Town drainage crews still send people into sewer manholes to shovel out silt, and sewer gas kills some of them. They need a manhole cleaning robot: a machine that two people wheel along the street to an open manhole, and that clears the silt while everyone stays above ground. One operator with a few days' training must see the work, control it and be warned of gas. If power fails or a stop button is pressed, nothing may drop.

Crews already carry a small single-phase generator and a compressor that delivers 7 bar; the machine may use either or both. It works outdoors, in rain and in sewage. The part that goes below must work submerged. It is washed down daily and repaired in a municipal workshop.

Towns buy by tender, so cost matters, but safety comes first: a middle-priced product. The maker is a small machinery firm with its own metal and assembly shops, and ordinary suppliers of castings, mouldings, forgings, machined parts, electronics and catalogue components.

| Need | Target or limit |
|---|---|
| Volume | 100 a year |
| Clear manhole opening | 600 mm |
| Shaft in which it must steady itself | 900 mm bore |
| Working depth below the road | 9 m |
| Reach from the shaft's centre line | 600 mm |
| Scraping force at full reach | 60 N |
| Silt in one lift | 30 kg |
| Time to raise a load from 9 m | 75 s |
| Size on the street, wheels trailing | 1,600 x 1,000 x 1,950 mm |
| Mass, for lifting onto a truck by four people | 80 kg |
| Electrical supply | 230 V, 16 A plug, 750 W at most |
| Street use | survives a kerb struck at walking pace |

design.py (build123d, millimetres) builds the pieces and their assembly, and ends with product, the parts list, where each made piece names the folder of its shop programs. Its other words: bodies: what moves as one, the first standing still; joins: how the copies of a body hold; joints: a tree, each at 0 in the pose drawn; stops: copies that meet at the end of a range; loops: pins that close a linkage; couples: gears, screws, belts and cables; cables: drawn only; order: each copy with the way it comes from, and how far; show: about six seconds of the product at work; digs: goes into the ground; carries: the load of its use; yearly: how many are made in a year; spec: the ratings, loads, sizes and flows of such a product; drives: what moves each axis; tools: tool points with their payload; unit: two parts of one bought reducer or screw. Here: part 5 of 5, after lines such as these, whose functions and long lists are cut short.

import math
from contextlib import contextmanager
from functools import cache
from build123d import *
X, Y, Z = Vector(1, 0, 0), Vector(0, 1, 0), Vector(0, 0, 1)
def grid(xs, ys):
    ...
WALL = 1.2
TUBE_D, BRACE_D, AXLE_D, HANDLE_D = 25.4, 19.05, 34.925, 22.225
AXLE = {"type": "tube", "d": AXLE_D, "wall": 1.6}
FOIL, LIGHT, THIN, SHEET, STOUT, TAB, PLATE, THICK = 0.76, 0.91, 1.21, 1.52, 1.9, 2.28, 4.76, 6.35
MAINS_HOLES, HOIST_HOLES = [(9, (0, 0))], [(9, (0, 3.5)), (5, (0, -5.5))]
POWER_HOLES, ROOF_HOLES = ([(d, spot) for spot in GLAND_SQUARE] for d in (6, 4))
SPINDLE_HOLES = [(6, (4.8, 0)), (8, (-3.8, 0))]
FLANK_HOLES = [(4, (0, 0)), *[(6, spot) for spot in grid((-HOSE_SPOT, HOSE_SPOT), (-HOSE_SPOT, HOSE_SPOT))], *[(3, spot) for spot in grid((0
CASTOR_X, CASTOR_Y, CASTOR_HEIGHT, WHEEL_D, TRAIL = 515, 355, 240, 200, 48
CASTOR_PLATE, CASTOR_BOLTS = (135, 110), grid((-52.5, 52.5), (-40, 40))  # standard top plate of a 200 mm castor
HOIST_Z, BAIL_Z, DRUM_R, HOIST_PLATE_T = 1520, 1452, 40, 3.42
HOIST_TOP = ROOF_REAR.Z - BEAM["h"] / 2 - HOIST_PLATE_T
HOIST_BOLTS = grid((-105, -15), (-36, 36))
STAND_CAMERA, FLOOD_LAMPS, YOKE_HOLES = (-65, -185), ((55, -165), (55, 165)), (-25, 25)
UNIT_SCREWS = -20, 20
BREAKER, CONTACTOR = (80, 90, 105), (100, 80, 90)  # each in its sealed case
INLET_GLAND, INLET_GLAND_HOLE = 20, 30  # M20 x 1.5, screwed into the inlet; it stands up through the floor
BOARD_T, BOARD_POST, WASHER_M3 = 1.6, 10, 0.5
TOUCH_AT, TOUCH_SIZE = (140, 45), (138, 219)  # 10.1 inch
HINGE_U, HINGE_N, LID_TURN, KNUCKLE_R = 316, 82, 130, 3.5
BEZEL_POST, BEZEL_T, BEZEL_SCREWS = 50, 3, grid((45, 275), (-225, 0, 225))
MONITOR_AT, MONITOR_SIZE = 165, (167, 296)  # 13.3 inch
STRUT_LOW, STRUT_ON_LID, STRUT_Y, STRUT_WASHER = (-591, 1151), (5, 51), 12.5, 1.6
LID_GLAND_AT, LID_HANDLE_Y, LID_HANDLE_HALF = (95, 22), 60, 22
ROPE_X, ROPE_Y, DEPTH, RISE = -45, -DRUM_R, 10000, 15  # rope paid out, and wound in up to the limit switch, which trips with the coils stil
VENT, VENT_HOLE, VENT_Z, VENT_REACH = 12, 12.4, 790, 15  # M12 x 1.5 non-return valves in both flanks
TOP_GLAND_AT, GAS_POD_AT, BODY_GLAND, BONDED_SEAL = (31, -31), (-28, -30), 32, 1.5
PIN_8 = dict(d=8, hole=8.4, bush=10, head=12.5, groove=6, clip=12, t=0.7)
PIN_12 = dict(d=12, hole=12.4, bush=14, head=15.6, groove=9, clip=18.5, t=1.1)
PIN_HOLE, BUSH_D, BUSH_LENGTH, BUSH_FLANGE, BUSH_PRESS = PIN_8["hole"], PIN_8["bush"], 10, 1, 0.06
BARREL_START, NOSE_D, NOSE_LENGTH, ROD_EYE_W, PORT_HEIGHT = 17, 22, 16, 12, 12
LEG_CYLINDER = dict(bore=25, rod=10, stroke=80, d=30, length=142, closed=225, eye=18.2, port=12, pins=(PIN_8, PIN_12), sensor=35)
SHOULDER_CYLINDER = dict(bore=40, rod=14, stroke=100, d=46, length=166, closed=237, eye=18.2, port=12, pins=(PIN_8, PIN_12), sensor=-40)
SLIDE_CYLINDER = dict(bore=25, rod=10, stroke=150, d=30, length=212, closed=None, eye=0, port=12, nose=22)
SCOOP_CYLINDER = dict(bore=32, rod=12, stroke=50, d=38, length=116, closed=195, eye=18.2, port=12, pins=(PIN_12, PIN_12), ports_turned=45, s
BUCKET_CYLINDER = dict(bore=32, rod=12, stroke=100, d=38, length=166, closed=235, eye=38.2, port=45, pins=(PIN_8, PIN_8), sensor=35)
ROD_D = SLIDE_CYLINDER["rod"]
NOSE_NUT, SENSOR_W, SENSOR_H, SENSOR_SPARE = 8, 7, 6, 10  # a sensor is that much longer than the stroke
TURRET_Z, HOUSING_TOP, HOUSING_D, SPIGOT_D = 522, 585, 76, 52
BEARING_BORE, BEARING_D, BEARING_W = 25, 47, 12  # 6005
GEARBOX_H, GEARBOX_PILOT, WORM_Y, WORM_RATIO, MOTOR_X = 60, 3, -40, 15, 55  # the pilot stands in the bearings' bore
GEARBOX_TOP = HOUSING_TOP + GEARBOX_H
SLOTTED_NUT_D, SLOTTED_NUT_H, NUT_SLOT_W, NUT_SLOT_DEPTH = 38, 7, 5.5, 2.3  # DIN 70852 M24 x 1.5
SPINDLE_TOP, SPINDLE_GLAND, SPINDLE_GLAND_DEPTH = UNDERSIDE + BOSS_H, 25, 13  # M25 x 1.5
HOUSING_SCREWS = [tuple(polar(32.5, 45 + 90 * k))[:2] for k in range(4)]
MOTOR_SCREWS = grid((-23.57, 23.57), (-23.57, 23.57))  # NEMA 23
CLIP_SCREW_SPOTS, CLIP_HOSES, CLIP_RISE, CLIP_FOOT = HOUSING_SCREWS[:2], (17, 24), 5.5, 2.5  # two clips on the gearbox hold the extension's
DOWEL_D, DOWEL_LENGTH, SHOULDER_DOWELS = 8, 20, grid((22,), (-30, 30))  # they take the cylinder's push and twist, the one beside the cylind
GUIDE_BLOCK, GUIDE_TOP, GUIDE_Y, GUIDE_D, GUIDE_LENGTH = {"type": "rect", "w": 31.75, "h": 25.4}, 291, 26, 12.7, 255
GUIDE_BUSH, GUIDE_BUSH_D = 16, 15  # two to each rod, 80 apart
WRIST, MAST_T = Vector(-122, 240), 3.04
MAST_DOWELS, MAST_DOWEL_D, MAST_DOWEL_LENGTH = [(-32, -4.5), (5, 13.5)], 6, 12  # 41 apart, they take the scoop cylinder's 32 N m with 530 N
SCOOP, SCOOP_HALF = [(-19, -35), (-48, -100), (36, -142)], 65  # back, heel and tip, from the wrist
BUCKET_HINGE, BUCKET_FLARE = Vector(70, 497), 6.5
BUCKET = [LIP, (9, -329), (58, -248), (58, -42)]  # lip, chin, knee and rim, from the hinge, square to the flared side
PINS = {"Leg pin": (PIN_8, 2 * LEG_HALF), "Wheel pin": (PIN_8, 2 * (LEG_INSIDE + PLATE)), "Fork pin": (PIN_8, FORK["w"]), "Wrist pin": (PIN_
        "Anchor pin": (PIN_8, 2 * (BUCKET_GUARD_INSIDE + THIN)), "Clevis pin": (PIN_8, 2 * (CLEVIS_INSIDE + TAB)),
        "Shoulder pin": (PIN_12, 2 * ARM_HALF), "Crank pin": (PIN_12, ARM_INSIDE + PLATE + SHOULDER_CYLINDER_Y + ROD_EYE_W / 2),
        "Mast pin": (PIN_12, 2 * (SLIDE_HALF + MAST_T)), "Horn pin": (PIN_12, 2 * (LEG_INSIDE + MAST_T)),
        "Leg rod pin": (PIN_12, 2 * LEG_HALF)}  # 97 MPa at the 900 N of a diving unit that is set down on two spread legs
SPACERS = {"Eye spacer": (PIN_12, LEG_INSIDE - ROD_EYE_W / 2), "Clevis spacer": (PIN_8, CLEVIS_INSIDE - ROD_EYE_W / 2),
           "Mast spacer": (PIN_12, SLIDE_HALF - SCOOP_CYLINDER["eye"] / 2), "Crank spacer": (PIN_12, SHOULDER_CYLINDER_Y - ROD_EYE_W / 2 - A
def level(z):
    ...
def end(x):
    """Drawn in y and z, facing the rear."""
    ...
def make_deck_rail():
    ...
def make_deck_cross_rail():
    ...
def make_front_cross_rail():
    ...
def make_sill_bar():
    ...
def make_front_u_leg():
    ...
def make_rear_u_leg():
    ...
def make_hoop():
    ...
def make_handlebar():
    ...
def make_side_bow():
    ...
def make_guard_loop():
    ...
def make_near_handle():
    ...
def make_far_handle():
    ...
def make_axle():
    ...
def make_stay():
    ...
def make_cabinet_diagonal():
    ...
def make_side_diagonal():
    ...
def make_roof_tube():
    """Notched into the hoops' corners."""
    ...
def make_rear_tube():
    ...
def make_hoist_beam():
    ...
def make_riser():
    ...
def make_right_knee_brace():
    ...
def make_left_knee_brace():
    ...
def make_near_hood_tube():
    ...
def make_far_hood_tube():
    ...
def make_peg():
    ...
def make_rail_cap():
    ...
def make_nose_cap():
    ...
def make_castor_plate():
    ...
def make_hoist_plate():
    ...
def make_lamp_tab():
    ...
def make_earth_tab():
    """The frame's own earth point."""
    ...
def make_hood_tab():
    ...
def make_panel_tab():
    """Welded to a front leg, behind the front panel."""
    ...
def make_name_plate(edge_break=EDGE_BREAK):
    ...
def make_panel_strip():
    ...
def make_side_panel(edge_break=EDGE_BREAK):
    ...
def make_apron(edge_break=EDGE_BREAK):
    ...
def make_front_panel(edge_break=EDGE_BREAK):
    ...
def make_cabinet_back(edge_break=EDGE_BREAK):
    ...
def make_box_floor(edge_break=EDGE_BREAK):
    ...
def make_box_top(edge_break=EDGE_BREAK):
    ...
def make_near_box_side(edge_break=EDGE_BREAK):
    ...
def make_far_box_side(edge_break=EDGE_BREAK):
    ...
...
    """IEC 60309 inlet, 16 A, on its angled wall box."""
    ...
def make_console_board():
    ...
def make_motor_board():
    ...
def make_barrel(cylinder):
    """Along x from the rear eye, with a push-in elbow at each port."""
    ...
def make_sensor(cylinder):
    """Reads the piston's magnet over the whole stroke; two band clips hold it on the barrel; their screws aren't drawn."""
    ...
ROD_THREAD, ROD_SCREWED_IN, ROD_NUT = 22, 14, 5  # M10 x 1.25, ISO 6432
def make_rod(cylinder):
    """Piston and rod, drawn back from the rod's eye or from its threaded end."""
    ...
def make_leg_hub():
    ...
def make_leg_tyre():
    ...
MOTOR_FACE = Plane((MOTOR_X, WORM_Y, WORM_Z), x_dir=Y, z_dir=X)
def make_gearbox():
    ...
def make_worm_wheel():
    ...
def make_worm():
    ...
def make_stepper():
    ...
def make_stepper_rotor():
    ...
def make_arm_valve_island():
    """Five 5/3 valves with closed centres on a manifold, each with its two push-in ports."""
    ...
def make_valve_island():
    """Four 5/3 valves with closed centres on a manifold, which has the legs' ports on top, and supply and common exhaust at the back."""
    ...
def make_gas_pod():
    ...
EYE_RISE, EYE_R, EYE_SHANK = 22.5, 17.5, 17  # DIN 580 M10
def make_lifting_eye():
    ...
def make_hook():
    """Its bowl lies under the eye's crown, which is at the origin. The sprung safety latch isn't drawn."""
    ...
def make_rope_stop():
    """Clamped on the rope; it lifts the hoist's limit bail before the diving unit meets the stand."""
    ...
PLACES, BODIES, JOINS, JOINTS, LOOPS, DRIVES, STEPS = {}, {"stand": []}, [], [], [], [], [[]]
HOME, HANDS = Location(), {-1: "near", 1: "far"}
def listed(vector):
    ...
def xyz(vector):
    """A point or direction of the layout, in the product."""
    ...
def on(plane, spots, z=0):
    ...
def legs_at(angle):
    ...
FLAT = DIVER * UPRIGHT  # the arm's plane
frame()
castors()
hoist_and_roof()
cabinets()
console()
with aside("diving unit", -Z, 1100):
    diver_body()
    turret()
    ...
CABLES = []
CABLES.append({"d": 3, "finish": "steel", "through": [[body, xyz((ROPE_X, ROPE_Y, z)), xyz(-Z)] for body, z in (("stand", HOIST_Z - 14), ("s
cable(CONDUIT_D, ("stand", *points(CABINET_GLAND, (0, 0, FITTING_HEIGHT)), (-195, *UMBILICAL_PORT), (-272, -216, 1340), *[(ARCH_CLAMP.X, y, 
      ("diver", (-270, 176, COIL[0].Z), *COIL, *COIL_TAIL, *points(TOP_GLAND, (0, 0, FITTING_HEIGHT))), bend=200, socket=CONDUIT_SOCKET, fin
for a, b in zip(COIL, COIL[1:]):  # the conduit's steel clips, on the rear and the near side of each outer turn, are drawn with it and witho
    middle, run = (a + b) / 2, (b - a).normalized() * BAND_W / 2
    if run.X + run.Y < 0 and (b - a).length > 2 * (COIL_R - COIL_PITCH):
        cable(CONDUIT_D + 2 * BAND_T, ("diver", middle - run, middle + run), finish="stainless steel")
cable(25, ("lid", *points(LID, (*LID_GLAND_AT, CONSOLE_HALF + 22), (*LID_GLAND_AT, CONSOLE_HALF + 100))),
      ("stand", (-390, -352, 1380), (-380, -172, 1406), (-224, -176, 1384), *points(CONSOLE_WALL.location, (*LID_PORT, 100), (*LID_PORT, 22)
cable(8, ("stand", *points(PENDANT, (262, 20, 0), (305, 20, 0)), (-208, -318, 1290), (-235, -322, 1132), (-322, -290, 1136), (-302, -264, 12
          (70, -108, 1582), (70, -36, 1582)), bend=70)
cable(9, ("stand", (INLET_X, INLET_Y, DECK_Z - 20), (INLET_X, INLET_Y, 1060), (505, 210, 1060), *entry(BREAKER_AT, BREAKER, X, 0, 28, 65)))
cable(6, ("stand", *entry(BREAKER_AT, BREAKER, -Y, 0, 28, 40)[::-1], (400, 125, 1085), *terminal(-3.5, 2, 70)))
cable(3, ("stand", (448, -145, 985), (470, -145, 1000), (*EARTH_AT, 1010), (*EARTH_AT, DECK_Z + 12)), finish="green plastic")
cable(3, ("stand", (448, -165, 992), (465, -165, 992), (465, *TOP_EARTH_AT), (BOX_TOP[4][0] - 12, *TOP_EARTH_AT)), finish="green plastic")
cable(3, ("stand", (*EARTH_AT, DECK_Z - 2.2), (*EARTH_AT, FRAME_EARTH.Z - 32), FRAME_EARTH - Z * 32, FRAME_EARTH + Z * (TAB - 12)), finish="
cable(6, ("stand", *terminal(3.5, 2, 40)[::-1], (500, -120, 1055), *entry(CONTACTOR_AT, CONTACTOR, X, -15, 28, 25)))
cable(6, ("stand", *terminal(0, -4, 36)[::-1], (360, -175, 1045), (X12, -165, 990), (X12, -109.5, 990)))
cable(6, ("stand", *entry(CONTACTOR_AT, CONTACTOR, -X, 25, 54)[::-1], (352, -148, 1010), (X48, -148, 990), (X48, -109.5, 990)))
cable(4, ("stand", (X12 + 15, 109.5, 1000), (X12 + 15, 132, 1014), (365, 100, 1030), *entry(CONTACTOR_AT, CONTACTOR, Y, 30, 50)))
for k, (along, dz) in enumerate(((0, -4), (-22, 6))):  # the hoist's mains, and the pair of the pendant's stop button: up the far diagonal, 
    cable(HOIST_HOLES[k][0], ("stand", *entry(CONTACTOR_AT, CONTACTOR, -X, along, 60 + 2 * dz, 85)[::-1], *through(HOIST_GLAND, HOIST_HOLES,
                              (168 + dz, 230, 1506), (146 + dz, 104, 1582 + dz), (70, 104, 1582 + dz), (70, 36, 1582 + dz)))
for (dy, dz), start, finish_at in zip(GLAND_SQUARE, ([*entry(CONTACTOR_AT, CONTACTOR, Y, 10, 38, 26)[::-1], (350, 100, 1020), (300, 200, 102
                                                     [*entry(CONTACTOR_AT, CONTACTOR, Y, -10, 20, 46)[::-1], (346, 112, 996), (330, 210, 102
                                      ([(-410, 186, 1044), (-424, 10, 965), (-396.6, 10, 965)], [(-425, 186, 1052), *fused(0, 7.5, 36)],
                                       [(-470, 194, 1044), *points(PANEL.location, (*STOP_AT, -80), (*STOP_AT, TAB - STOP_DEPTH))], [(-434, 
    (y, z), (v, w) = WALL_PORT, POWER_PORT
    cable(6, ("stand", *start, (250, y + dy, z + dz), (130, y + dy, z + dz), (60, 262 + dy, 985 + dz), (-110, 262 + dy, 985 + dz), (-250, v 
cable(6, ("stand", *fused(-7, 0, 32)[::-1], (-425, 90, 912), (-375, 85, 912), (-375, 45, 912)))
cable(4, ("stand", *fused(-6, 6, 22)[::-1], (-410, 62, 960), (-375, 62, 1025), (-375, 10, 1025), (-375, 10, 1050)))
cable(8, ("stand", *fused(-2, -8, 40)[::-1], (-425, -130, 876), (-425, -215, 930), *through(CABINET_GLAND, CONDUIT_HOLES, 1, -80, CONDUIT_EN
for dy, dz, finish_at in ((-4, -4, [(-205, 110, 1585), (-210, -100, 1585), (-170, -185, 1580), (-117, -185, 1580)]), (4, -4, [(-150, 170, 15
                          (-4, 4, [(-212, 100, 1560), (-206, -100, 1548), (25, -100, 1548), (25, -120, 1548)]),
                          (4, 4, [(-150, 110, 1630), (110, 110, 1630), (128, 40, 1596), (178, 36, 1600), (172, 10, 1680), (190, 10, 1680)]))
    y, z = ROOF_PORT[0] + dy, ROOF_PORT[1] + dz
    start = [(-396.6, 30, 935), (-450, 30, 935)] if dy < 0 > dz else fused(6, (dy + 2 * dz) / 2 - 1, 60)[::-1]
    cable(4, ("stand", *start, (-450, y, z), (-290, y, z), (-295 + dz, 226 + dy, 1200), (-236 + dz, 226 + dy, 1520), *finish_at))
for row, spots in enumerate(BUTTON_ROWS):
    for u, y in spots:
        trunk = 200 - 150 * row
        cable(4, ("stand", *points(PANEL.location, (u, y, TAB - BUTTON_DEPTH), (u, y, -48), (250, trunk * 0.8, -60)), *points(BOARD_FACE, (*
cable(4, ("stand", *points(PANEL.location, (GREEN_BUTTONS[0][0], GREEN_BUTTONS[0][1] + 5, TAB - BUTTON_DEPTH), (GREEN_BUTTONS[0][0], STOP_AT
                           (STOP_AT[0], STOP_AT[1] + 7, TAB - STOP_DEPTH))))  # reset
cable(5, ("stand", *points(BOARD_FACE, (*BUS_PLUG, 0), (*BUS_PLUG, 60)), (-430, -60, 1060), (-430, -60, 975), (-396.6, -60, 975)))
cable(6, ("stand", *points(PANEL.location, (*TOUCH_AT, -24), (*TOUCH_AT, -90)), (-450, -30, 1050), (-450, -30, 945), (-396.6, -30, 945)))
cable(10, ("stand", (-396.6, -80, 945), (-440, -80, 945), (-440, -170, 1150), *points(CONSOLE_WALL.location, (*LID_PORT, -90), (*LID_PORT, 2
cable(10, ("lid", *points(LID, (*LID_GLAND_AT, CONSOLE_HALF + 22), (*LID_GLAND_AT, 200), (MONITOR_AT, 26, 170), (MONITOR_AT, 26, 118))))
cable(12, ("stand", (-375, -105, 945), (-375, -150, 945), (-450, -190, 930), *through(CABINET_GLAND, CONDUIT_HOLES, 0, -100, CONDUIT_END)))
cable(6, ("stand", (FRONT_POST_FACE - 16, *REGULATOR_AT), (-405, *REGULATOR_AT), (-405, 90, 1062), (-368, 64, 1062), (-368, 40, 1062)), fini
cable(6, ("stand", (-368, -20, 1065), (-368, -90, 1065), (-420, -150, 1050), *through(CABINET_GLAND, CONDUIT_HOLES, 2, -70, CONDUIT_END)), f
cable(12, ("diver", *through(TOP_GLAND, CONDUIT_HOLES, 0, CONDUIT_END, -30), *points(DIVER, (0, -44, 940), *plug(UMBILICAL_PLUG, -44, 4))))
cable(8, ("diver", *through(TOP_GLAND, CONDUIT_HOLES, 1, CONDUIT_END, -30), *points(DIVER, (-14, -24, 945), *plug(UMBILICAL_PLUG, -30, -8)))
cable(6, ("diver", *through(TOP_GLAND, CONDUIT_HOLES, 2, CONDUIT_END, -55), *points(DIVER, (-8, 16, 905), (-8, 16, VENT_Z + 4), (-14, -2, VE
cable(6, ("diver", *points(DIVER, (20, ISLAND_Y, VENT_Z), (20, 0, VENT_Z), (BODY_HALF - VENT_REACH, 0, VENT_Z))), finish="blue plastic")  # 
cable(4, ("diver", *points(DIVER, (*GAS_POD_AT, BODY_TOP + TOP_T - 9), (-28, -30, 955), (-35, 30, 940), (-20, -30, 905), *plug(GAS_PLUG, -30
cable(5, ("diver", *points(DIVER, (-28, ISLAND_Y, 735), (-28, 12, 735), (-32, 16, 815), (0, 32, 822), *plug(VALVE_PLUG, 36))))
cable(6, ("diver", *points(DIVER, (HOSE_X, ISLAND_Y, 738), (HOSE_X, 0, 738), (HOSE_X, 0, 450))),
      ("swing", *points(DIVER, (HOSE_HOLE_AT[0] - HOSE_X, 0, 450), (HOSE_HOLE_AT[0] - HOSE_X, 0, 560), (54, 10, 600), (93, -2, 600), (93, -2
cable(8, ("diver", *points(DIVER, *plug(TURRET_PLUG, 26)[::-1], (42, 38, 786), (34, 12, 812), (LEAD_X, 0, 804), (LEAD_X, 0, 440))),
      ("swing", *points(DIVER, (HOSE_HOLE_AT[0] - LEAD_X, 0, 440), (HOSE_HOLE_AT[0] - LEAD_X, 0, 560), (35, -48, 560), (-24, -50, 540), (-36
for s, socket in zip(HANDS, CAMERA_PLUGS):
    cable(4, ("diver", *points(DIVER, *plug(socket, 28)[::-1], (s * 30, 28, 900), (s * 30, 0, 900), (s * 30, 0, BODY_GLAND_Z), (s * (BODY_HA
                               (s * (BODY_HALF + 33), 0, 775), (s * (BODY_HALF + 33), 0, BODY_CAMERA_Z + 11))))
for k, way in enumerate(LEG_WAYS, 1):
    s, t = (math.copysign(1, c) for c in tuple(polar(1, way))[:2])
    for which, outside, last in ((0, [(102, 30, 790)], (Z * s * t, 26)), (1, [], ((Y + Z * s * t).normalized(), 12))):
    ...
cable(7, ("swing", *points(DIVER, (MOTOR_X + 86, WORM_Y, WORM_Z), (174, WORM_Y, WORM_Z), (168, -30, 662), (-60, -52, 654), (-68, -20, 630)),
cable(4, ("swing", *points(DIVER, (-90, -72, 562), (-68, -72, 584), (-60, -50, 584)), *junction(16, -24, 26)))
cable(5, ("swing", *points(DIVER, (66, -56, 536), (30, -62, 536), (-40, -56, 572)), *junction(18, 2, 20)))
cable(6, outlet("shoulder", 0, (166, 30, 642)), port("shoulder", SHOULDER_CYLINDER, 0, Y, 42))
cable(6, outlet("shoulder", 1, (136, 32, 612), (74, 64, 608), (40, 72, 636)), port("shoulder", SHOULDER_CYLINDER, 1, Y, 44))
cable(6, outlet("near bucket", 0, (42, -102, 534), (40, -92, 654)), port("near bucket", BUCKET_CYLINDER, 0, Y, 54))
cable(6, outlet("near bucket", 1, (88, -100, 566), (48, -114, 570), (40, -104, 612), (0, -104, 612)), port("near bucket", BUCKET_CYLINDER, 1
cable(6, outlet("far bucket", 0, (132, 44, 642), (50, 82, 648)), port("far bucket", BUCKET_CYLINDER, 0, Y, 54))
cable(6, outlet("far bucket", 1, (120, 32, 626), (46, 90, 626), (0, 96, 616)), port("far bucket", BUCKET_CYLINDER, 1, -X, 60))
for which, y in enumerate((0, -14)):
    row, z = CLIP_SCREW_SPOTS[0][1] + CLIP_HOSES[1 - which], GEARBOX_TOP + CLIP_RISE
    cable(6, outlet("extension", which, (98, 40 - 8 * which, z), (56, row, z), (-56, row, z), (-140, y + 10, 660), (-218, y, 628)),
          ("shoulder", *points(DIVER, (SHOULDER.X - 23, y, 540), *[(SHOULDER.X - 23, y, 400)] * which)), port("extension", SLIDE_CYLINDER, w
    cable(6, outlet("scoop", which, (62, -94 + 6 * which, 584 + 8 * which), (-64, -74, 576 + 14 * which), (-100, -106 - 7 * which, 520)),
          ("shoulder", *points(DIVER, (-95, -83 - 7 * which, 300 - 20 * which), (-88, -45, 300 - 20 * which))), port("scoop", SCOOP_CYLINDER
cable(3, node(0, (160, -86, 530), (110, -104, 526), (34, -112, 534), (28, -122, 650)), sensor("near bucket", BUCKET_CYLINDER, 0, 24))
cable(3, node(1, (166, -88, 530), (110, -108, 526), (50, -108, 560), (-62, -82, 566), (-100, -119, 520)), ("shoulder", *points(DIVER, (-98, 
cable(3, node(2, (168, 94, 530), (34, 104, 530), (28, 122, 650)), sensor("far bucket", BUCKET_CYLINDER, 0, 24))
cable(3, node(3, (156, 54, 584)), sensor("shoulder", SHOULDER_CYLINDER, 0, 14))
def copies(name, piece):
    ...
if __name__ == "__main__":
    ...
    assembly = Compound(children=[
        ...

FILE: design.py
        *copies("Deck rail", make_deck_rail()),  # Deck rail
        *copies("Deck cross rail", make_deck_cross_rail()),  # Deck cross rail
        *copies("Front cross rail", make_front_cross_rail()),  # Front cross rail
        *copies("Sill bar", make_sill_bar()),  # Sill bar
        *copies("Front U leg", make_front_u_leg()),  # Front U leg
        *copies("Rear U leg", make_rear_u_leg()),  # Rear U leg
        *copies("Hoop", make_hoop()),  # Hoop
        *copies("Handlebar", make_handlebar()),  # Handlebar
        *copies("Side bow", make_side_bow()),  # Side bow
        *copies("Guard loop", make_guard_loop()),  # Guard loop
        *copies("Near handle", make_near_handle()),  # Near handle
        *copies("Far handle", make_far_handle()),  # Far handle
        *copies("Axle", make_axle()),  # Axle
        *copies("Stay", make_stay()),  # Stay
        *copies("Cabinet diagonal", make_cabinet_diagonal()),  # Cabinet diagonal
        *copies("Side diagonal", make_side_diagonal()),  # Side diagonal
        *copies("Roof tube", make_roof_tube()),  # Roof tube
        *copies("Rear tube", make_rear_tube()),  # Rear tube
        *copies("Hoist beam", make_hoist_beam()),  # Hoist beam
        *copies("Riser", make_riser()),  # Riser
        *copies("Right knee brace", make_right_knee_brace()),  # Right knee brace
        *copies("Left knee brace", make_left_knee_brace()),  # Left knee brace
        *copies("Near hood tube", make_near_hood_tube()),  # Near hood tube
        *copies("Far hood tube", make_far_hood_tube()),  # Far hood tube
        *copies("Peg", make_peg()),  # Peg
        *copies("Rail cap", make_rail_cap()),  # Rail cap
        *copies("Nose cap", make_nose_cap()),  # Nose cap
        *copies("Castor plate", make_castor_plate()),  # Castor plate
        *copies("Hoist plate", make_hoist_plate()),  # Hoist plate
        *copies("Lamp tab", make_lamp_tab()),  # Lamp tab
        *copies("Earth tab", make_earth_tab()),  # Earth tab
        *copies("Hood tab", make_hood_tab()),  # Hood tab
        *copies("Panel tab", make_panel_tab()),  # Panel tab
        *copies("Name plate", make_name_plate()),  # Name plate
        *copies("Panel strip", make_panel_strip()),  # Panel strip
        *copies("Side panel", make_side_panel()),  # Side panel
        *copies("Apron", make_apron()),  # Apron
        *copies("Front panel", make_front_panel()),  # Front panel
        *copies("Cabinet back", make_cabinet_back()),  # Cabinet back
        *copies("Box floor", make_box_floor()),  # Box floor
        *copies("Box top", make_box_top()),  # Box top
        *copies("Near box side", make_near_box_side()),  # Near box side
        *copies("Far box side", make_far_box_side()),  # Far box side
        *copies("Hood", make_hood()),  # Hood
        *copies("Roof", make_roof()),  # Roof
        *copies("Console shell", make_console_shell()),  # Console shell
        *copies("Near console cheek", make_near_console_cheek()),  # Near console cheek
        *copies("Far console cheek", make_far_console_cheek()),  # Far console cheek
        *copies("Header", make_header()),  # Header
        *copies("Button panel", make_button_panel()),  # Button panel
        *copies("Lid shell", make_lid_shell()),  # Lid shell
        *copies("Near lid cheek", make_near_lid_cheek()),  # Near lid cheek
        *copies("Far lid cheek", make_far_lid_cheek()),  # Far lid cheek
        *copies("Lid sill", make_lid_sill()),  # Lid sill
        *copies("Bezel", make_bezel()),  # Bezel
        *copies("Pendant tray", make_pendant_tray()),  # Pendant tray
        *copies("Console board", make_console_board()),  # Console board
        *copies("Motor board", make_motor_board()),  # Motor board
        *copies("Body tube", make_body_tube()),  # Body tube
        *copies("Top plate", make_top_plate()),  # Top plate
        *copies("Bottom plate", make_bottom_plate()),  # Bottom plate
        *copies("Valve hatch", make_valve_hatch()),  # Valve hatch
        *copies("Board hatch", make_board_hatch()),  # Board hatch
        *copies("Hatch frame", make_hatch_frame()),  # Hatch frame
        *copies("Valve bridge", make_valve_bridge()),  # Valve bridge
        *copies("Coil arm", make_coil_arm()),  # Coil arm
        *copies("Camera pad", make_camera_pad()),  # Camera pad
        *copies("Spindle boss", make_spindle_boss()),  # Spindle boss
        *copies("Root block", make_root_block()),  # Root block
        *copies("Cylinder fork", make_cylinder_fork()),  # Cylinder fork
        *copies("Fork packer", make_fork_packer()),  # Fork packer
        *copies("Leg plate", make_leg_plate()),  # Leg plate
        *copies("Leg cover", make_leg_cover()),  # Leg cover
        *copies("Leg guard", make_leg_guard()),  # Leg guard

        *copies("Spindle", make_spindle()),  # Spindle
        *copies("Swing housing", make_swing_housing()),  # Swing housing
        *copies("Bearing spacer", make_bearing_spacer()),  # Bearing spacer
        *copies("Seal sleeve", make_seal_sleeve()),  # Seal sleeve
        *copies("Turret plate", make_turret_plate()),  # Turret plate
        *copies("Shoulder block", make_shoulder_block()),  # Shoulder block
        *copies("Arm plate", make_arm_plate()),  # Arm plate
        *copies("Arm cover", make_arm_cover()),  # Arm cover
        *copies("Guide block", make_guide_block()),  # Guide block
        *copies("Upper guide", make_upper_guide()),  # Upper guide
        *copies("Slide block", make_slide_block()),  # Slide block
        *copies("Guide rod", make_guide_rod()),  # Guide rod
        *copies("Mast", make_mast()),  # Mast
        *copies("Scoop", make_scoop()),  # Scoop
        *copies("Scoop lug", make_scoop_lug()),  # Scoop lug
        *copies("Near bucket shell", make_near_bucket_shell()),  # Near bucket shell
        *copies("Far bucket shell", make_far_bucket_shell()),  # Far bucket shell
        *copies("Bucket end", make_bucket_end()),  # Bucket end
        *copies("Near bucket nose", make_near_bucket_nose()),  # Near bucket nose
        *copies("Far bucket nose", make_far_bucket_nose()),  # Far bucket nose
        *copies("Bucket lug", make_bucket_lug()),  # Bucket lug
        *copies("Lug pad", make_lug_pad()),  # Lug pad
        *copies("Lug cover", make_lug_cover()),  # Lug cover
        *copies("Turret skirt", make_turret_skirt()),  # Turret skirt
        *copies("Hinge block", make_hinge_block()),  # Hinge block
        *copies("Anchor block", make_anchor_block()),  # Anchor block
        *copies("Anchor plate", make_anchor_plate()),  # Anchor plate
        *copies("Bucket guard", make_bucket_guard()),  # Bucket guard
        *copies("Leg pin", make_pin("Leg pin")),  # Leg pin
        *copies("Leg rod pin", make_pin("Leg rod pin")),  # Leg rod pin
        *copies("Wheel pin", make_pin("Wheel pin")),  # Wheel pin
        *copies("Fork pin", make_pin("Fork pin")),  # Fork pin
        *copies("Wrist pin", make_pin("Wrist pin")),  # Wrist pin
        *copies("Hinge pin", make_hinge_pin()),  # Hinge pin
        *copies("Anchor pin", make_pin("Anchor pin")),  # Anchor pin
        *copies("Clevis pin", make_pin("Clevis pin")),  # Clevis pin
        *copies("Shoulder pin", make_pin("Shoulder pin")),  # Shoulder pin
        *copies("Crank pin", make_pin("Crank pin")),  # Crank pin
        *copies("Mast pin", make_pin("Mast pin")),  # Mast pin
        *copies("Horn pin", make_pin("Horn pin")),  # Horn pin
        *copies("Eye spacer", make_spacer("Eye spacer")),  # Eye spacer
        *copies("Clevis spacer", make_spacer("Clevis spacer")),  # Clevis spacer
        *copies("Mast spacer", make_spacer("Mast spacer")),  # Mast spacer
        *copies("Crank spacer", make_spacer("Crank spacer")),  # Crank spacer
        *copies("Lashing ring", make_lashing_ring()),  # Lashing ring
        *copies("Axle plug", make_plug(AXLE_D, AXLE["wall"])),  # Axle plug
        *copies("Peg plug", make_plug(TUBE_D, WALL)),  # Peg plug
        *copies("Handle plug", make_plug(HANDLE_D, WALL)),  # Handle plug
        *copies("Bar grip", make_bar_grip()),  # Bar grip
        *copies("Handle grip", make_handle_grip()),  # Handle grip
        *copies("Grommet", make_grommet()),  # Grommet
        *copies("Castor top", make_castor_top()),  # Castor top
        *copies("Castor fork", make_castor_fork()),  # Castor fork
        *copies("Castor wheel", make_castor_wheel()),  # Castor wheel
        *copies("Hoist", make_hoist()),  # Hoist
        *copies("Drum", make_drum()),  # Drum
        *copies("Hook", make_hook()),  # Hook
        *copies("Rope stop", make_rope_stop()),  # Rope stop
        *copies("Pendant", make_pendant()),  # Pendant
        *copies("Pendant stop", make_pendant_stop()),  # Pendant stop
        *copies("Stand camera", make_stand_camera()),  # Stand camera
        *copies("Flood lamp", make_flood_lamp()),  # Flood lamp
        *copies("Work lamp", make_work_lamp()),  # Work lamp
        *copies("Lamp lens", make_lamp_lens()),  # Lamp lens
        *copies("Computer", make_unit(150, 110, 45)),  # Computer
        *copies("Regulator", make_regulator()),  # Regulator
        *copies("Dump valve", make_unit(60, 30, 28, (30, 24, 30))),  # Dump valve
        *copies("Supply 48 V", make_unit(63, 219, 35.5)),  # Supply 48 V
        *copies("Supply 12 V", make_unit(63, 219, 35.5)),  # Supply 12 V
        *copies("Breaker", make_breaker()),  # Breaker
        *copies("Contactor", make_unit(*CONTACTOR)),  # Contactor
        *copies("Terminal block", make_unit(56, 90, 30, (24, 84, 14))),  # Terminal block
        *copies("Fuse block", make_unit(86, 64, 26, (70, 40, 12))),  # Fuse block
        *copies("Inlet", make_inlet()),  # Inlet
        *copies("Hinge leaf", make_fixed_leaf()),  # Hinge leaf
        *copies("Lid leaf", make_lid_leaf()),  # Lid leaf
        *copies("Strut tube", make_strut_tube()),  # Strut tube
        *copies("Strut rod", make_strut_rod()),  # Strut rod
        *copies("Strut stud", make_strut_stud()),  # Strut stud
        *copies("Lid handle", make_lid_handle()),  # Lid handle
        *copies("Edge trim", make_edge_trim()),  # Edge trim
        *copies("Monitor", make_screen(MONITOR_SIZE, BEZEL_T)),  # Monitor
        *copies("Touch screen", make_screen(TOUCH_SIZE, TAB)),  # Touch screen
        *copies("White button", make_button()),  # White button
        *copies("Yellow button", make_button()),  # Yellow button
        *copies("Blue button", make_button()),  # Blue button
        *copies("Round button", make_button(round_cap=True)),  # Round button
        *copies("Green button", make_button(round_cap=True)),  # Green button
        *copies("Red button", make_button(round_cap=True)),  # Red button
        *copies("Stop button", make_stop_button()),  # Stop button
        *copies("Gland M25", make_gland(25, 32, [(20,)])),  # Gland M25
        *copies("White gland M25", make_gland(25, 32, [(20,)])),  # White gland M25
        *copies("Inlet gland M20", make_gland(INLET_GLAND, 24, MAINS_HOLES)),  # Inlet gland M20
        *copies("Hoist gland M25", make_gland(25, 30, HOIST_HOLES)),  # Hoist gland M25
        *copies("Power gland M25", make_gland(25, 30, POWER_HOLES)),  # Power gland M25
        *copies("Roof gland M25", make_gland(25, 30, ROOF_HOLES)),  # Roof gland M25
        *copies("Seven-way gland M32", make_gland(BODY_GLAND, 36, FLANK_HOLES)),  # Seven-way gland M32
        *copies("Two-way gland M25", make_gland(SPINDLE_GLAND, 30, SPINDLE_HOLES)),  # Two-way gland M25
        *copies("Non-return valve M12", make_vent()),  # Non-return valve M12
        *copies("Hose clip", make_hose_clip()),  # Hose clip
        *copies("Gland M40", make_conduit_fitting()),  # Gland M40
        *copies("Conduit clamp", make_conduit_clamp()),  # Conduit clamp
        *copies("Lock nut M12", make_nut(VENT, 17, 4)),  # Lock nut M12
        *copies("Lock nut M25", make_nut(25, 30, 4)),  # Lock nut M25
        *copies("Lock nut M32", make_nut(32, 36, 5)),  # Lock nut M32
        *copies("Lock nut M40", make_nut(40, 46, 5)),  # Lock nut M40
        *copies("Valve island", make_valve_island()),  # Valve island
        *copies("Arm valve island", make_arm_valve_island()),  # Arm valve island
        *copies("Junction box", make_unit(64, 50, 30)),  # Junction box
        *copies("Body camera", make_camera(25)),  # Body camera
        *copies("Arm camera", make_camera(-45)),  # Arm camera
        *copies("Gas pod", make_gas_pod()),  # Gas pod
        *copies("Lifting eye", make_lifting_eye()),  # Lifting eye
        *copies("Gearbox", make_gearbox()),  # Gearbox
        *copies("Worm wheel", make_worm_wheel()),  # Worm wheel
        *copies("Worm", make_worm()),  # Worm
        *copies("Stepper", make_stepper()),  # Stepper
        *copies("Stepper rotor", make_stepper_rotor()),  # Stepper rotor
        *copies("Key", make_key()),  # Key
        *copies("O-ring 25", make_o_ring(25, 1.5)),  # O-ring 25
        *copies("O-ring 33", make_o_ring(33, 1.5)),  # O-ring 33
        *copies("Hatch O-ring", make_hatch_seal()),  # Hatch O-ring
        *copies("O-ring 42", make_o_ring(42, 2.5)),  # O-ring 42
        *copies("Lip seal", make_lip_seal()),  # Lip seal
        *copies("Bearing inner ring", make_ring(BEARING_BORE, 32, BEARING_W)),  # Bearing inner ring
        *copies("Bearing outer ring", make_ring(32.1, BEARING_D, BEARING_W)),  # Bearing outer ring
        *copies("Leg cylinder barrel", make_barrel(LEG_CYLINDER)),  # Leg cylinder barrel
        *copies("Leg cylinder rod", make_rod(LEG_CYLINDER)),  # Leg cylinder rod
        *copies("Shoulder cylinder barrel", make_barrel(SHOULDER_CYLINDER)),  # Shoulder cylinder barrel
        *copies("Shoulder cylinder rod", make_rod(SHOULDER_CYLINDER)),  # Shoulder cylinder rod
        *copies("Slide cylinder barrel", make_barrel(SLIDE_CYLINDER)),  # Slide cylinder barrel
        *copies("Slide cylinder rod", make_rod(SLIDE_CYLINDER)),  # Slide cylinder rod
        *copies("Scoop cylinder barrel", make_barrel(SCOOP_CYLINDER)),  # Scoop cylinder barrel
        *copies("Scoop cylinder rod", make_rod(SCOOP_CYLINDER)),  # Scoop cylinder rod
        *copies("Bucket cylinder barrel", make_barrel(BUCKET_CYLINDER)),  # Bucket cylinder barrel
        *copies("Bucket cylinder rod", make_rod(BUCKET_CYLINDER)),  # Bucket cylinder rod
        *copies("Leg cylinder sensor", make_sensor(LEG_CYLINDER)),  # Leg cylinder sensor
        *copies("Shoulder cylinder sensor", make_sensor(SHOULDER_CYLINDER)),  # Shoulder cylinder sensor
        *copies("Scoop cylinder sensor", make_sensor(SCOOP_CYLINDER)),  # Scoop cylinder sensor
        *copies("Bucket cylinder sensor", make_sensor(BUCKET_CYLINDER)),  # Bucket cylinder sensor
        *copies("Nose nut", make_nut(NOSE_D, 27, NOSE_NUT)),  # Nose nut
        *copies("Leg wheel hub", make_leg_hub()),  # Leg wheel hub
        *copies("Leg wheel tyre", make_leg_tyre()),  # Leg wheel tyre
        *copies("Flanged bush 8", make_flanged_bush(PIN_8["d"], PIN_8["bush"])),  # Flanged bush 8
        *copies("Flanged bush 12", make_flanged_bush(PIN_12["d"], PIN_12["bush"])),  # Flanged bush 12
        *copies("Plain bush 8", make_plain_bush(PIN_8)),  # Plain bush 8
        *copies("Plain bush 12", make_plain_bush(PIN_12)),  # Plain bush 12
        *copies("Guide bush", make_flanged_bush(GUIDE_D + 0.1, GUIDE_BUSH_D, GUIDE_BUSH)),  # Guide bush
        *copies("Clip 6", make_clip(PIN_8)),  # Clip 6
        *copies("Clip 9", make_clip(PIN_12)),  # Clip 9
        *copies("Clinch nut", make_clinch_nut()),  # Clinch nut
        *copies("Board spacer", make_nut(3, 5.5, BOARD_POST)),  # Board spacer
        *copies("Dowel", make_dowel(DOWEL_D, DOWEL_LENGTH)),  # Dowel
        *copies("Mast dowel", make_dowel(MAST_DOWEL_D, MAST_DOWEL_LENGTH)),  # Mast dowel
        *copies("Bonded seal M10", make_ring(10, 16, BONDED_SEAL)),  # Bonded seal M10
        *copies("Sealing washer M3", make_ring(3.2, 7, WASHER_M3)),  # Sealing washer M3
        *copies("Large washer M6", make_ring(6.4, 18, STRUT_WASHER)),  # Large washer M6
        *copies("Stand-off M3", make_ring(3, 4.2, BOARD_POST)),  # Stand-off M3
        *copies("Stand-off M4", make_ring(4, 7.1, BEZEL_POST)),  # Stand-off M4
        *copies("Tapping screw", make_tapping_screw()),  # Tapping screw
        *copies("Board screw", make_board_screw()),  # Board screw
        *copies("Bolt M8x16", make_hex_bolt()),  # Bolt M8x16
        *copies("Lock nut M4", make_nut(4, 7, 3.2, 1.8)),  # Lock nut M4
        *copies("Dome nut M10", make_dome_nut()),  # Dome nut M10
        *copies("Nut M6", make_nut(6, 10, 5.2, 1.8)),  # Nut M6
        *copies("Nut M10", make_nut(10, 16, 8.4, 3)),  # Nut M10
        *copies("Spindle nut", make_spindle_nut()),  # Spindle nut
        *copies("Tab washer", make_tab_washer()),  # Tab washer
        *copies("Rod nut", make_nut(ROD_D, 16, ROD_NUT)),  # Rod nut
        *copies("Button screw M3x10", make_button_screw(3, 10)),  # Button screw M3x10
        *copies("Button screw M4x6", make_button_screw(4, 6)),  # Button screw M4x6
        *copies("Button screw M4x8", make_button_screw(4, 8)),  # Button screw M4x8
        *copies("Button screw M4x10", make_button_screw(4, 10)),  # Button screw M4x10
        *copies("Button screw M4x12", make_button_screw(4, 12)),  # Button screw M4x12
        *copies("Button screw M5x10", make_button_screw(5, 10)),  # Button screw M5x10
        *copies("Button screw M5x12", make_button_screw(5, 12)),  # Button screw M5x12
        *copies("Button screw M5x16", make_button_screw(5, 16)),  # Button screw M5x16
        *copies("Button screw M5x25", make_button_screw(5, 25)),  # Button screw M5x25
        *copies("Button screw M6x16", make_button_screw(6, 16)),  # Button screw M6x16
        *copies("Cap screw M5x16", make_cap_screw(5, 16)),  # Cap screw M5x16
        *copies("Cap screw M5x80", make_cap_screw(5, 80)),  # Cap screw M5x80
        *copies("Cap screw M6x20", make_cap_screw(6, 20)),  # Cap screw M6x20
        *copies("Cap screw M6x25", make_cap_screw(6, 25)),  # Cap screw M6x25
        *copies("Cap screw M6x45", make_cap_screw(6, 45)),  # Cap screw M6x45
    ])


def made(material, finish, *names):
    return {name: {"folder": name.lower().replace(" ", "_"), "material": material, "finish": finish} for name in names}


def bought(name, finish, material=None, grams=None, *threads):
    return {"bought": name, "finish": finish, **({"material": material, "grams": grams} if grams else {}), **({"threads": list(threads)} if threads else {})}


def thread(d, pitch, start, way, length, male=False):
    return {"male": male, "d": d, "pitch": pitch, "from": listed(Vector(start)), "to": listed(Vector(start) + way * length)}


def tapped(d, plane, spots, length):
    return [thread(d, {4: 0.7, 5: 0.8, 8: 1.25}[d], place.position, plane.z_dir, length) for place in on(plane, spots)]


def electric(name, finish, grams, *threads):
    return bought(name, finish, "ABS", grams, *tapped(4, Plane.XY, grid(UNIT_SCREWS, (0,)), 9), *threads)


def cable_gland(size, bores):
    sizes = [d for d, _ in bores]
    insert = " and ".join(f"{sizes.count(d)} x {d}" for d in sorted(set(sizes), reverse=True))
    return bought(f"cable gland M{size} x 1.5, IP68, with strain relief and a sealing insert for {insert} mm", "black plastic", "PA6", size, thread(size, 1.5, (0, 0, 0), -Z, 9, True))


def air_cylinder(kind, sizes, grams, nose=True):
    name = f"double-acting air cylinder {sizes['bore']} x {sizes['stroke']}, 10 bar, stainless rod with scraper" + ", with position sensor on a band clip at each end, 12 V, 0.5 to 4.5 V out, IP68" * ("sensor" in sizes)
    tip = [] if sizes["closed"] else [thread(ROD_D, 1.25, (0, 0, 0), -X, ROD_THREAD, True)]
    sensor = {f"{kind} cylinder sensor": bought(name, "black plastic", "PA6", 15)} if "sensor" in sizes else {}
    return {f"{kind} cylinder barrel": bought(name, "black paint", "aluminium 6061-T6", grams[0], *[thread(NOSE_D, 1.5, (nose_face(sizes), 0, 0), X, sizes.get("nose", NOSE_LENGTH), True)] * nose),
            f"{kind} cylinder rod": bought(name, "stainless steel", "stainless steel 304", grams[1], *tip), **sensor}


STEEL, STAINLESS, ALUMINIUM, ALUMINIUM_SHEET = "mild steel S235", "stainless steel 304", "aluminium 6061-T6", "aluminium 5052-H32"
BLACK, WHITE = "black paint", "white paint"
CASTOR, HOIST, PENDANT_NAME = "braked swivel castor 200 mm, 200 kg, with bolts", "rope hoist gear motor 230 V 500 W, 125 kg, 12 m, with brake and limit switch", "hoist pendant with stop button, 230 V"
WORK_LAMP, HINGE_NAME, STRUT = "LED work lamp 12 V 27 W", "friction piano hinge 450 x 40, constant torque 7 N m", "damped gas strut 15/6, stroke 80, 30 N"
GEARBOX, LEG_WHEEL = "reversible worm gearbox 15:1, IP68, hollow shaft 25, NEMA 23 flange", "treaded wheel 100 x 44, plain bore 8"
STEPPER = "stepper motor NEMA 23, IP68, 40 V 2.8 A, 1.5 N m, with multi-turn absolute encoder on RS-485"
PIECES = {
    **made(STEEL, BLACK, "Front post", "Rear post", "Front arch rail", "Rear arch rail", "Sloping rail", "Deck rail", "Deck cross rail", "Front cross rail", "Sill bar",
           "Hoop", "Handlebar", "Side bow", "Guard loop", "Near handle", "Far handle", "Axle", "Stay", "Cabinet diagonal", "Side diagonal",
           "Roof tube", "Rear tube", "Hoist beam", "Riser", "Right knee brace", "Left knee brace", "Near hood tube", "Far hood tube", "Peg",
           "Rail cap", "Nose cap", "Castor plate", "Hoist plate", "Lamp tab", "Earth tab", "Hood tab", "Panel tab", "Name plate", "Panel strip"),
    **made("structural steel S355", BLACK, "Front U leg", "Rear U leg"),
    **made(ALUMINIUM_SHEET, WHITE, "Side panel", "Front panel", "Cabinet back", "Box floor", "Box top", "Near box side", "Far box side", "Hood", "Roof", "Console shell",
           "Near console cheek", "Far console cheek", "Header", "Lid shell", "Near lid cheek", "Far lid cheek", "Lid sill", "Pendant tray",
           "Leg cover", "Leg guard", "Arm cover", "Bucket guard", "Turret plate", "Turret skirt"),
    **made(ALUMINIUM_SHEET, BLACK, "Button panel", "Top plate", "Bottom plate", "Anchor plate", "Hatch frame", "Valve bridge", "Camera pad", "Apron"),
    **made("aluminium 6061-T4", BLACK, "Coil arm"),
    **made(ALUMINIUM_SHEET, "grey paint", "Arm plate"),
    **made(ALUMINIUM, "black anodised", "Root block", "Cylinder fork", "Fork packer", "Swing housing", "Shoulder block", "Guide block", "Upper guide", "Slide block", "Hinge block", "Anchor block"),
    **made(ALUMINIUM, BLACK, "Body tube", "Spindle boss"),
    **made(STAINLESS, BLACK, "Mast", "Scoop", "Scoop lug", "Near bucket shell", "Far bucket shell", "Bucket end", "Near bucket nose", "Far bucket nose", "Lug pad"),
    **made(STAINLESS, WHITE, "Bucket lug", "Lug cover"),
    **made(STAINLESS, "stainless steel", "Spindle", "Bearing spacer", "Seal sleeve", "Guide rod", "Hinge pin", *PINS),
    **made("acetal (POM)", "black plastic", *SPACERS),
    **made("phenolic laminate", "black plastic", "Leg plate", "Valve hatch", "Board hatch"),
    **made("acrylic", "black plastic", "Bezel"),
    **made("FR4", "green plastic", "Console board", "Motor board"),
    "Lashing ring": bought("weld-on lashing ring 33", BLACK, STEEL, 45),
    "Axle plug": bought("ribbed tube plug 35", "black rubber", "TPE", 5),
    "Peg plug": bought("ribbed tube plug 25", "black rubber", "TPE", 3),
    "Handle plug": bought("ribbed tube plug 22", "black rubber", "TPE", 2),
    "Bar grip": bought("handle grip 25 x 120", "black rubber", "rubber", 45),
    "Handle grip": bought("foam grip 22 x 64", "black rubber", "foam", 8),
    "Grommet": bought("push-in rubber grommet 20", "black rubber", "rubber EPDM", 2),
    "Castor top": bought(CASTOR, WHITE, STEEL, 520, *[thread(10, 1.5, (x, y, CASTOR_HEIGHT), Z, CASTOR_STUD, True) for x, y in CASTOR_BOLTS]),
    "Castor fork": bought(CASTOR, WHITE, STEEL, 880),
    "Castor wheel": bought(CASTOR, "black rubber", "PP", 950),
    "Hoist": bought(HOIST, BLACK, STEEL, 8600, *tapped(8, level(HOIST_TOP - HOIST_Z - 16), HOIST_BOLTS, 16)),
    "Drum": bought(HOIST, "dark grey paint", STEEL, 1400),
    "Hook": bought("weighted hoist hook with safety latch, 125 kg", BLACK, STEEL, 380),
    "Rope stop": bought("clamp-on rope stop for 3 mm rope", "black plastic", "PA6", 30),
    "Pendant": bought(PENDANT_NAME, "#f0b414 plastic", "ABS", 280),
    "Pendant stop": bought(PENDANT_NAME, "#d02820 plastic", "ABS", 20),
    "Stand camera": bought("camera 12 V 3 W, IP67, on a yoke", BLACK, ALUMINIUM, 280, *tapped(4, level(-9), grid(YOKE_HOLES, (0,)), 9)),
    "Flood lamp": bought("LED flood lamp 12 V 10 W, on a yoke", BLACK, ALUMINIUM, 300, *tapped(4, level(-9), grid(YOKE_HOLES, (0,)), 9)),
    "Work lamp": bought(WORK_LAMP, BLACK, ALUMINIUM, 300, *tapped(8, Plane.XY, [(0, 0)], 17)),
    "Lamp lens": bought(WORK_LAMP, "#b8bcc0 plastic", "PC", 20),
    "Computer": electric("video computer 12 V 15 W, four camera inputs, RS-485, one relay output", "dark grey paint", 400),
    "Regulator": electric("air filter regulator G1/4 with gauge and rear outlet, 10 bar", "grey paint", 300),
    "Dump valve": electric("3/2 solenoid dump valve G1/4, 48 V 3 W", "grey paint", 150),
    "Supply 48 V": electric("potted power supply 230 V to 48 V 3.1 A, IP67", "aluminium", 950),
    "Supply 12 V": electric("potted power supply 230 V to 12 V 10 A, IP67", "aluminium", 950),
    "Breaker": electric("overcurrent and earth-leakage breaker (RCBO), 2 poles, 230 V 10 A 30 mA, in an IP65 case with flap", "light grey plastic", 350),
    "Contactor": electric("contactor 230 V 12 A with holding contact, and hoist relay 230 V 10 A, coils 12 V, in an IP65 case", "light grey plastic", 520),
    "Terminal block": electric("terminal block with earth terminal, 230 V 16 A, in an IP66 box", "grey plastic", 120),
    "Fuse block": electric("covered blade fuse block, six ways in two groups, 58 V", "black plastic", 110),
    "Inlet": electric("IEC 60309 inlet 230 V 16 A, IP44", "light grey plastic", 220, thread(INLET_GLAND, 1.5, (0, 0, 0), Z, 11)),
    "Hinge leaf": bought(HINGE_NAME, WHITE, ALUMINIUM_SHEET, 55),
    "Lid leaf": bought(HINGE_NAME, WHITE, ALUMINIUM_SHEET, 50),
    "Strut tube": bought(STRUT, "stainless steel", STAINLESS, 80),
    "Strut rod": bought(STRUT, "stainless steel", STAINLESS, 30),
    "Strut stud": bought("shoulder screw ISO 7379 8 x 25, M6", "zinc steel", "alloy steel 42CrMo4", 17, thread(6, 1, (0, 0, 0), -Z, 11, True)),
    "Large washer M6": bought("washer ISO 7093 M6", "stainless steel", STAINLESS, 3),
    "Bonded seal M10": bought("bonded sealing washer M10, stainless and NBR", "stainless steel", STAINLESS, 1),
    "Hatch O-ring": bought("O-ring 160 x 2.5", "black rubber", "rubber NBR", 3),
    "Board spacer": bought("hexagon spacer M3 x 10, tapped through", "brass", "brass C360", 2, thread(3, 0.5, (0, 0, 0), Z, BOARD_POST)),
    "Lid handle": bought("bow handle 44, M4", WHITE, ALUMINIUM, 14, *tapped(4, end(0), grid((0,), (-LID_HANDLE_HALF, LID_HANDLE_HALF)), 9)),
    "Edge trim": bought("clip-on rubber edge trim for 1.5 sheet", "black rubber", "rubber EPDM", 70),
    "Monitor": bought("open-frame monitor 13.3 inch, 12 V 12 W", "#101214 plastic", "ABS", 700),
    "Touch screen": bought("open-frame touch screen 10.1 inch, 12 V 8 W", "#101214 plastic", "ABS", 450),
    **{f"{colour} button": bought(f"snap-in push button 16 mm, {colour.lower()}, 24 V 1 A", finish, "PA6", 9) for colour, finish in (
        ("White", "white plastic"), ("Yellow", "#f0a818 plastic"), ("Blue", "#2868d0 plastic"), ("Round", "#f0a818 plastic"), ("Green", "#20a878 plastic"), ("Red", "#d02820 plastic"))},
    "Stop button": bought("snap-in emergency stop button 22 mm, 24 V 3 A", "#d02820 plastic", "PA6", 40),
    **{name: bought(f"conduit gland M25 x 1.5, IP68, {colour}", f"{colour} plastic", "PA6", 25, thread(25, 1.5, (0, 0, 0), -Z, 9, True)) for name, colour in (("Gland M25", "black"), ("White gland M25", "white"))},
    "Gland M40": bought("conduit gland M40 x 1.5 for 40 mm conduit, IP68, with strain relief and a sealing insert for 12, 8 and 6 mm", "black plastic", "PA6", 60, thread(40, 1.5, (0, 0, 0), -Z, 9, True)),
    "Conduit clamp": bought("rubber-lined pipe clamp 40, M8", "zinc steel", STEEL, 55, *tapped(8, Plane.XY, [(0, 0)], 17)),
    **{f"{name} gland M{size}": cable_gland(size, bores) for name, size, bores in (("Inlet", INLET_GLAND, MAINS_HOLES), ("Hoist", 25, HOIST_HOLES), ("Power", 25, POWER_HOLES), ("Roof", 25, ROOF_HOLES),
                                                                                  ("Seven-way", BODY_GLAND, FLANK_HOLES), ("Two-way", SPINDLE_GLAND, SPINDLE_HOLES))},
    "Non-return valve M12": bought("bulkhead non-return valve M12 x 1.5 with face seal and push-in 6, opens at 0.1 bar", "stainless steel", STAINLESS, 22, thread(VENT, 1.5, (0, 0, 0), -Z, 10, True)),
    "Hose clip": bought("twin hose clip 2 x 6, for M5", "black plastic", "PA6", 3),
    **{f"Lock nut M{size}": bought(f"gland lock nut M{size} x 1.5", "black plastic", "PA6", 4, thread(size, 1.5, (0, 0, 0), Z, high)) for size, high in ((VENT, 4), (25, 4), (32, 5), (40, 5))},
    "Arm valve island": bought("valve island, five 5/3 closed-centre valves, 12 V 1 W coils, RS-485 node with four analogue inputs, IP68, with throttles, port reliefs and non-return exhausts", "dark grey paint", ALUMINIUM, 500,
                               *tapped(4, Plane.XY, grid(UNIT_SCREWS, (0,)), 10)),
    "Junction box": electric("gel-filled junction box with ten terminals, IP68", "black plastic", 80),
    "Valve island": bought("valve island, four 5/3 closed-centre valves, 12 V 1 W coils, IP68, with throttles, port reliefs and a common piped exhaust", "dark grey paint", ALUMINIUM, 380, *tapped(4, Plane.XY, grid(UNIT_SCREWS, (0,)), 10)),
    "Body camera": bought("camera with lamps 12 V 3 W, IP68, foot raked 25 degrees", BLACK, ALUMINIUM, 90),
    "Arm camera": bought("camera with lamps 12 V 3 W, IP68, foot raked 45 degrees", BLACK, ALUMINIUM, 90),
    "Gas pod": bought("sewer gas sensor 12 V, M16", "stainless steel", STAINLESS, 110, thread(16, 1.5, (0, 0, 0), -Z, 9, True)),
    "Lifting eye": bought("lifting eye bolt DIN 580 M10, 230 kg", "stainless steel", STAINLESS, 110, thread(10, 1.5, (0, 0, 0), -Z, EYE_SHANK, True)),
    "Gearbox": bought(GEARBOX, BLACK, "aluminium A380", 620, *tapped(5, level(HOUSING_TOP), HOUSING_SCREWS, 14), *tapped(5, MOTOR_FACE.offset(-14), MOTOR_SCREWS, 14),
                      *tapped(5, level(GEARBOX_TOP - 14), CLIP_SCREW_SPOTS, 14)),
    "Worm wheel": bought(GEARBOX, "bronze", "phosphor bronze", 380),
    "Worm": bought(GEARBOX, "steel", "steel C45", 150),
    "Stepper": bought(STEPPER, "stainless steel", STAINLESS, 840),
    "Stepper rotor": bought(STEPPER, "steel", STEEL, 300),
    "Spindle nut": bought("slotted nut DIN 70852 M24 x 1.5", "stainless steel", STAINLESS, 35, thread(24, 1.5, (0, 0, 0), Z, SLOTTED_NUT_H)),
    "Tab washer": bought("tab washer DIN 70952 A 24", "stainless steel", STAINLESS, 4),
    "Key": bought("parallel key DIN 6885-3 A 8 x 5 x 32", "stainless steel", "stainless steel 316", 10),
    **{f"O-ring {bore}": {"bought": f"ORING {bore}x{cord}"} for bore, cord in ((25, 1.5), (33, 1.5), (42, 2.5))},  # NBR
    "Lip seal": bought("double lip seal 32 x 47 x 7", "black rubber", "rubber NBR", 12),
    "Bearing inner ring": {"bought": "BEARING 6005"},  # stainless, with two seals
    "Bearing outer ring": {"bought": "BEARING 6005"},
    **air_cylinder("Leg", LEG_CYLINDER, (190, 130)), **air_cylinder("Shoulder", SHOULDER_CYLINDER, (440, 280), False), **air_cylinder("Slide", SLIDE_CYLINDER, (230, 160)),
    **air_cylinder("Scoop", SCOOP_CYLINDER, (260, 150), False), **air_cylinder("Bucket", BUCKET_CYLINDER, (320, 190)),
    "Nose nut": bought("cylinder nose nut M22 x 1.5", "stainless steel", STAINLESS, 16, thread(NOSE_D, 1.5, (0, 0, 0), Z, NOSE_NUT)),
    "Leg wheel hub": bought(LEG_WHEEL, "#a0a4a8 plastic", "PA6", 90),
    "Leg wheel tyre": bought(LEG_WHEEL, "#585c62 rubber", "rubber", 150),
    **{f"{kind} bush {size['d']}": bought(f"{kind.lower()} polymer bush {size['d']} x {size['bush']} x {BUSH_LENGTH}", "grey plastic", "acetal (POM)", 1)
       for kind in ("Flanged", "Plain") for size in (PIN_8, PIN_12)},
    "Guide bush": bought("flanged polymer bush for a 1/2 inch rod, 15 x 16", "grey plastic", "acetal (POM)", 1),
    # The diving unit's screws, nuts, dowels and clips are stainless; their grade isn't listed
    **{name: {"bought": standard} for name, standard in (
        ("Clip 6", "DIN6799 6"), ("Clip 9", "DIN6799 9"), ("Clinch nut", "CLINCH M4"), ("Sealing washer M3", "NYLON M3"),
        ("Stand-off M3", "STANDOFF M3x10"), ("Stand-off M4", "STANDOFF M4x50"), ("Tapping screw", "TAPPING 4.2x9.5"), ("Board screw", "ISO7045 M3x6"),
        ("Bolt M8x16", "ISO4017 M8x16"), ("Lock nut M4", "ISO10511 M4"), ("Nut M6", "ISO7040 M6"), ("Nut M10", "ISO7040 M10"), ("Dome nut M10", "DIN1587 M10"), ("Dowel", "ISO2338 8x20"),
        ("Mast dowel", "ISO2338 6x12"), ("Rod nut", "ISO4035 M10x1.25"))},

    **{name: {"bought": f"{standard} {name.split()[-1]}"} for name in PLACES for kind, standard in (("Button screw", "ISO7380"), ("Cap screw", "ISO4762")) if name.startswith(kind)},
}


def buckets_at(angle):
    return {f"{hand} bucket": angle for hand in HANDS.values()}


SHOW = [({"drum": 430, "swing": 50, **legs_at(70)}, 1.8), ({"swing": 85, "shoulder": 55, "scoop": -25, **buckets_at(38)}, 1.3), ({"extension": 130}, 1.3),
        ({"shoulder": 10, "scoop": 50, "extension": 30}, 1.1), ({"swing": 50, "shoulder": 0, "scoop": 0, "extension": 0, **buckets_at(0), **legs_at(36)}, 1.5),
        ({"drum": 0, "swing": 0, **{leg: 0 for leg in legs_at(0)}}, 1.8)]
UNDERGROUND = [copy for body, copies in BODIES.items() for copy in copies
               if body.startswith(("diver", "leg", "swing", "worm", "shoulder", "extension", "scoop", "near bucket", "far bucket"))]  # the whole diving unit goes down the manhole

product = {
    "name": "Bandicoot V2.0 manhole cleaning robot",
    "yearly": 100,
    "pieces": PIECES,
    "bodies": BODIES,
    "joins": JOINS,
    "joints": JOINTS,
    "loops": LOOPS,
    "stops": [{"joint": "lid", "at": LID_TURN, "between": ["Edge trim-1", "Button panel-1"]},  # open, it stands on the struts' own end stops
              {"joint": "shoulder", "at": 0, "between": ["Shoulder cylinder rod-1", "Shoulder cylinder barrel-1"]},
              {"joint": "near bucket", "at": 0, "between": ["Bucket end-1", "Bucket end-2"]},  # the halves shut on each other, from keel to rim
              {"joint": "far bucket", "at": 0, "between": ["Bucket end-2", "Bucket end-1"]}],
    "couples": [{"follows": "hoist", "drive": "drum", "ratio": round(math.radians(DRUM_R), 4), "drum": "Drum-1"},
                {"follows": "worm", "drive": "swing", "ratio": WORM_RATIO, "between": ["Worm-1", "Worm wheel-1"], "unit": True}],
    "drives": DRIVES,
    "tools": [{"on": "Scoop-1", "at": xyz((FLAT * Pos(WRIST + Vector(*SCOOP[2]))).position), "payload_kg": 5},
              {"on": "Turret plate-1", "at": xyz((ROPE_X, ROPE_Y, BUCKET_HINGE.Y + BUCKET[2][1])), "payload_kg": 30}],  # silt in the bucket
    "carries": [{"on": ["Drum-1"], "newtons": 1226}, {"on": ["Near bucket shell-1", "Far bucket shell-1"], "newtons": 300}],  # the hoist's rated 125 kg, and 30 kg of silt
    "digs": UNDERGROUND,
    # 230 V 16 A: inlet, 10 A / 30 mA breaker, terminal block; from there the 12 V supply, and through the contactor the 48 V supply and the hoist. Each is sealed, since the box is vented.
    #   Earth wires go from the terminal block to the studs of the box floor and the box top, and on to the frame's; the coat is masked under them, and under the screws of the box's sides.
    #   The hoist (2.3 A, with its own brake and upper limit switch) is switched by its pendant, through the pendant's lead, and fed through the hoist relay in the contactor's case.
    # 12 V 10 A, of which 8.7 are drawn: the contactor's coil; and through the fuse block the computer with both screens, the console board and the hoist relay's coil (5 A fuse), roof camera and lamps
    #   (7.5 A; four leads up the far hoop), and, down the conduit and through the motor board, three cameras, the gas sensor, the swing's encoder and the cylinders' sensors (2 A). They stay on after a stop.
    # 48 V 3.1 A, of which 1.4 are drawn: through the fuse block the dump valve (1 A) and, down the conduit, the motor board (3 A), which makes 40 V for the stepper's driver
    #   (2.8 A a phase), 12 V for the eight coils of the legs (83 mA each, valve cable) and for the arm's island, whose own node works its ten coils, and 5 V for its controller.
    #   The turret cable (8 mm: four phases of 0.5 mm2, five cores of 0.25 and a coax) is fed down the spindle with its free end, and ends in the junction box.
    # The 28 buttons reach the console board by three harnesses; console board, computer, motor board, gas sensor, encoder and the arm's island share one RS-485 pair.
    # Position sensors, 15 mA each, on 3 mm leads: the four of the legs to the motor board's two sensor sockets, those of shoulder, scoop and both bucket halves to the inputs of the arm's island.
    #   The controller lets the swing run only while all legs read 30 degrees or more, and the scoop only from 30 degrees of the shoulder; a broken lead reads 0 V, which stops both.
    #   The computer holds the hoist relay in only while all legs read 12 degrees, or while a blue button is held, to inch the unit in the chamber or over the road.
    # Air, 7 bar: regulator, dump valve, conduit, the legs' four valves, spindle, the arm's five valves, and two 6 mm hoses to each of the nine cylinders.
    #   The legs' exhaust is piped out through a non-return valve in the body's flank, and its twin in the other flank relieves the body if a fitting leaks; the arm's valves exhaust into the manhole.
    #   Each line is sealed in the gland at both ends of the conduit: a torn conduit lets neither sewage into the body nor gas into the cabinet.
    #   A dead unit is hauled up to the neck, its turret is turned with a pole until the bucket's guards stand between the legs, and port reliefs let the legs fold.
    # Stop circuit: the coil's 12 V runs through the console's stop button, the pendant's, and the contactor's holding contact, which a second contact of the lower green button bridges to reset.
    #   Either stop, or a power cut, drops it until it is reset: the hoist brakes, the stepper and the coils lose their supply, the valves centre and hold, and the air line is vented.
    "cables": CABLES,
    "order": STEPS[0],
    "show": [{"move": move, "seconds": seconds} for move, seconds in SHOW],
    "spec": {"grams": 80000, "size": [1430, None, 1700], "volts": 230, "watts": 750},
}
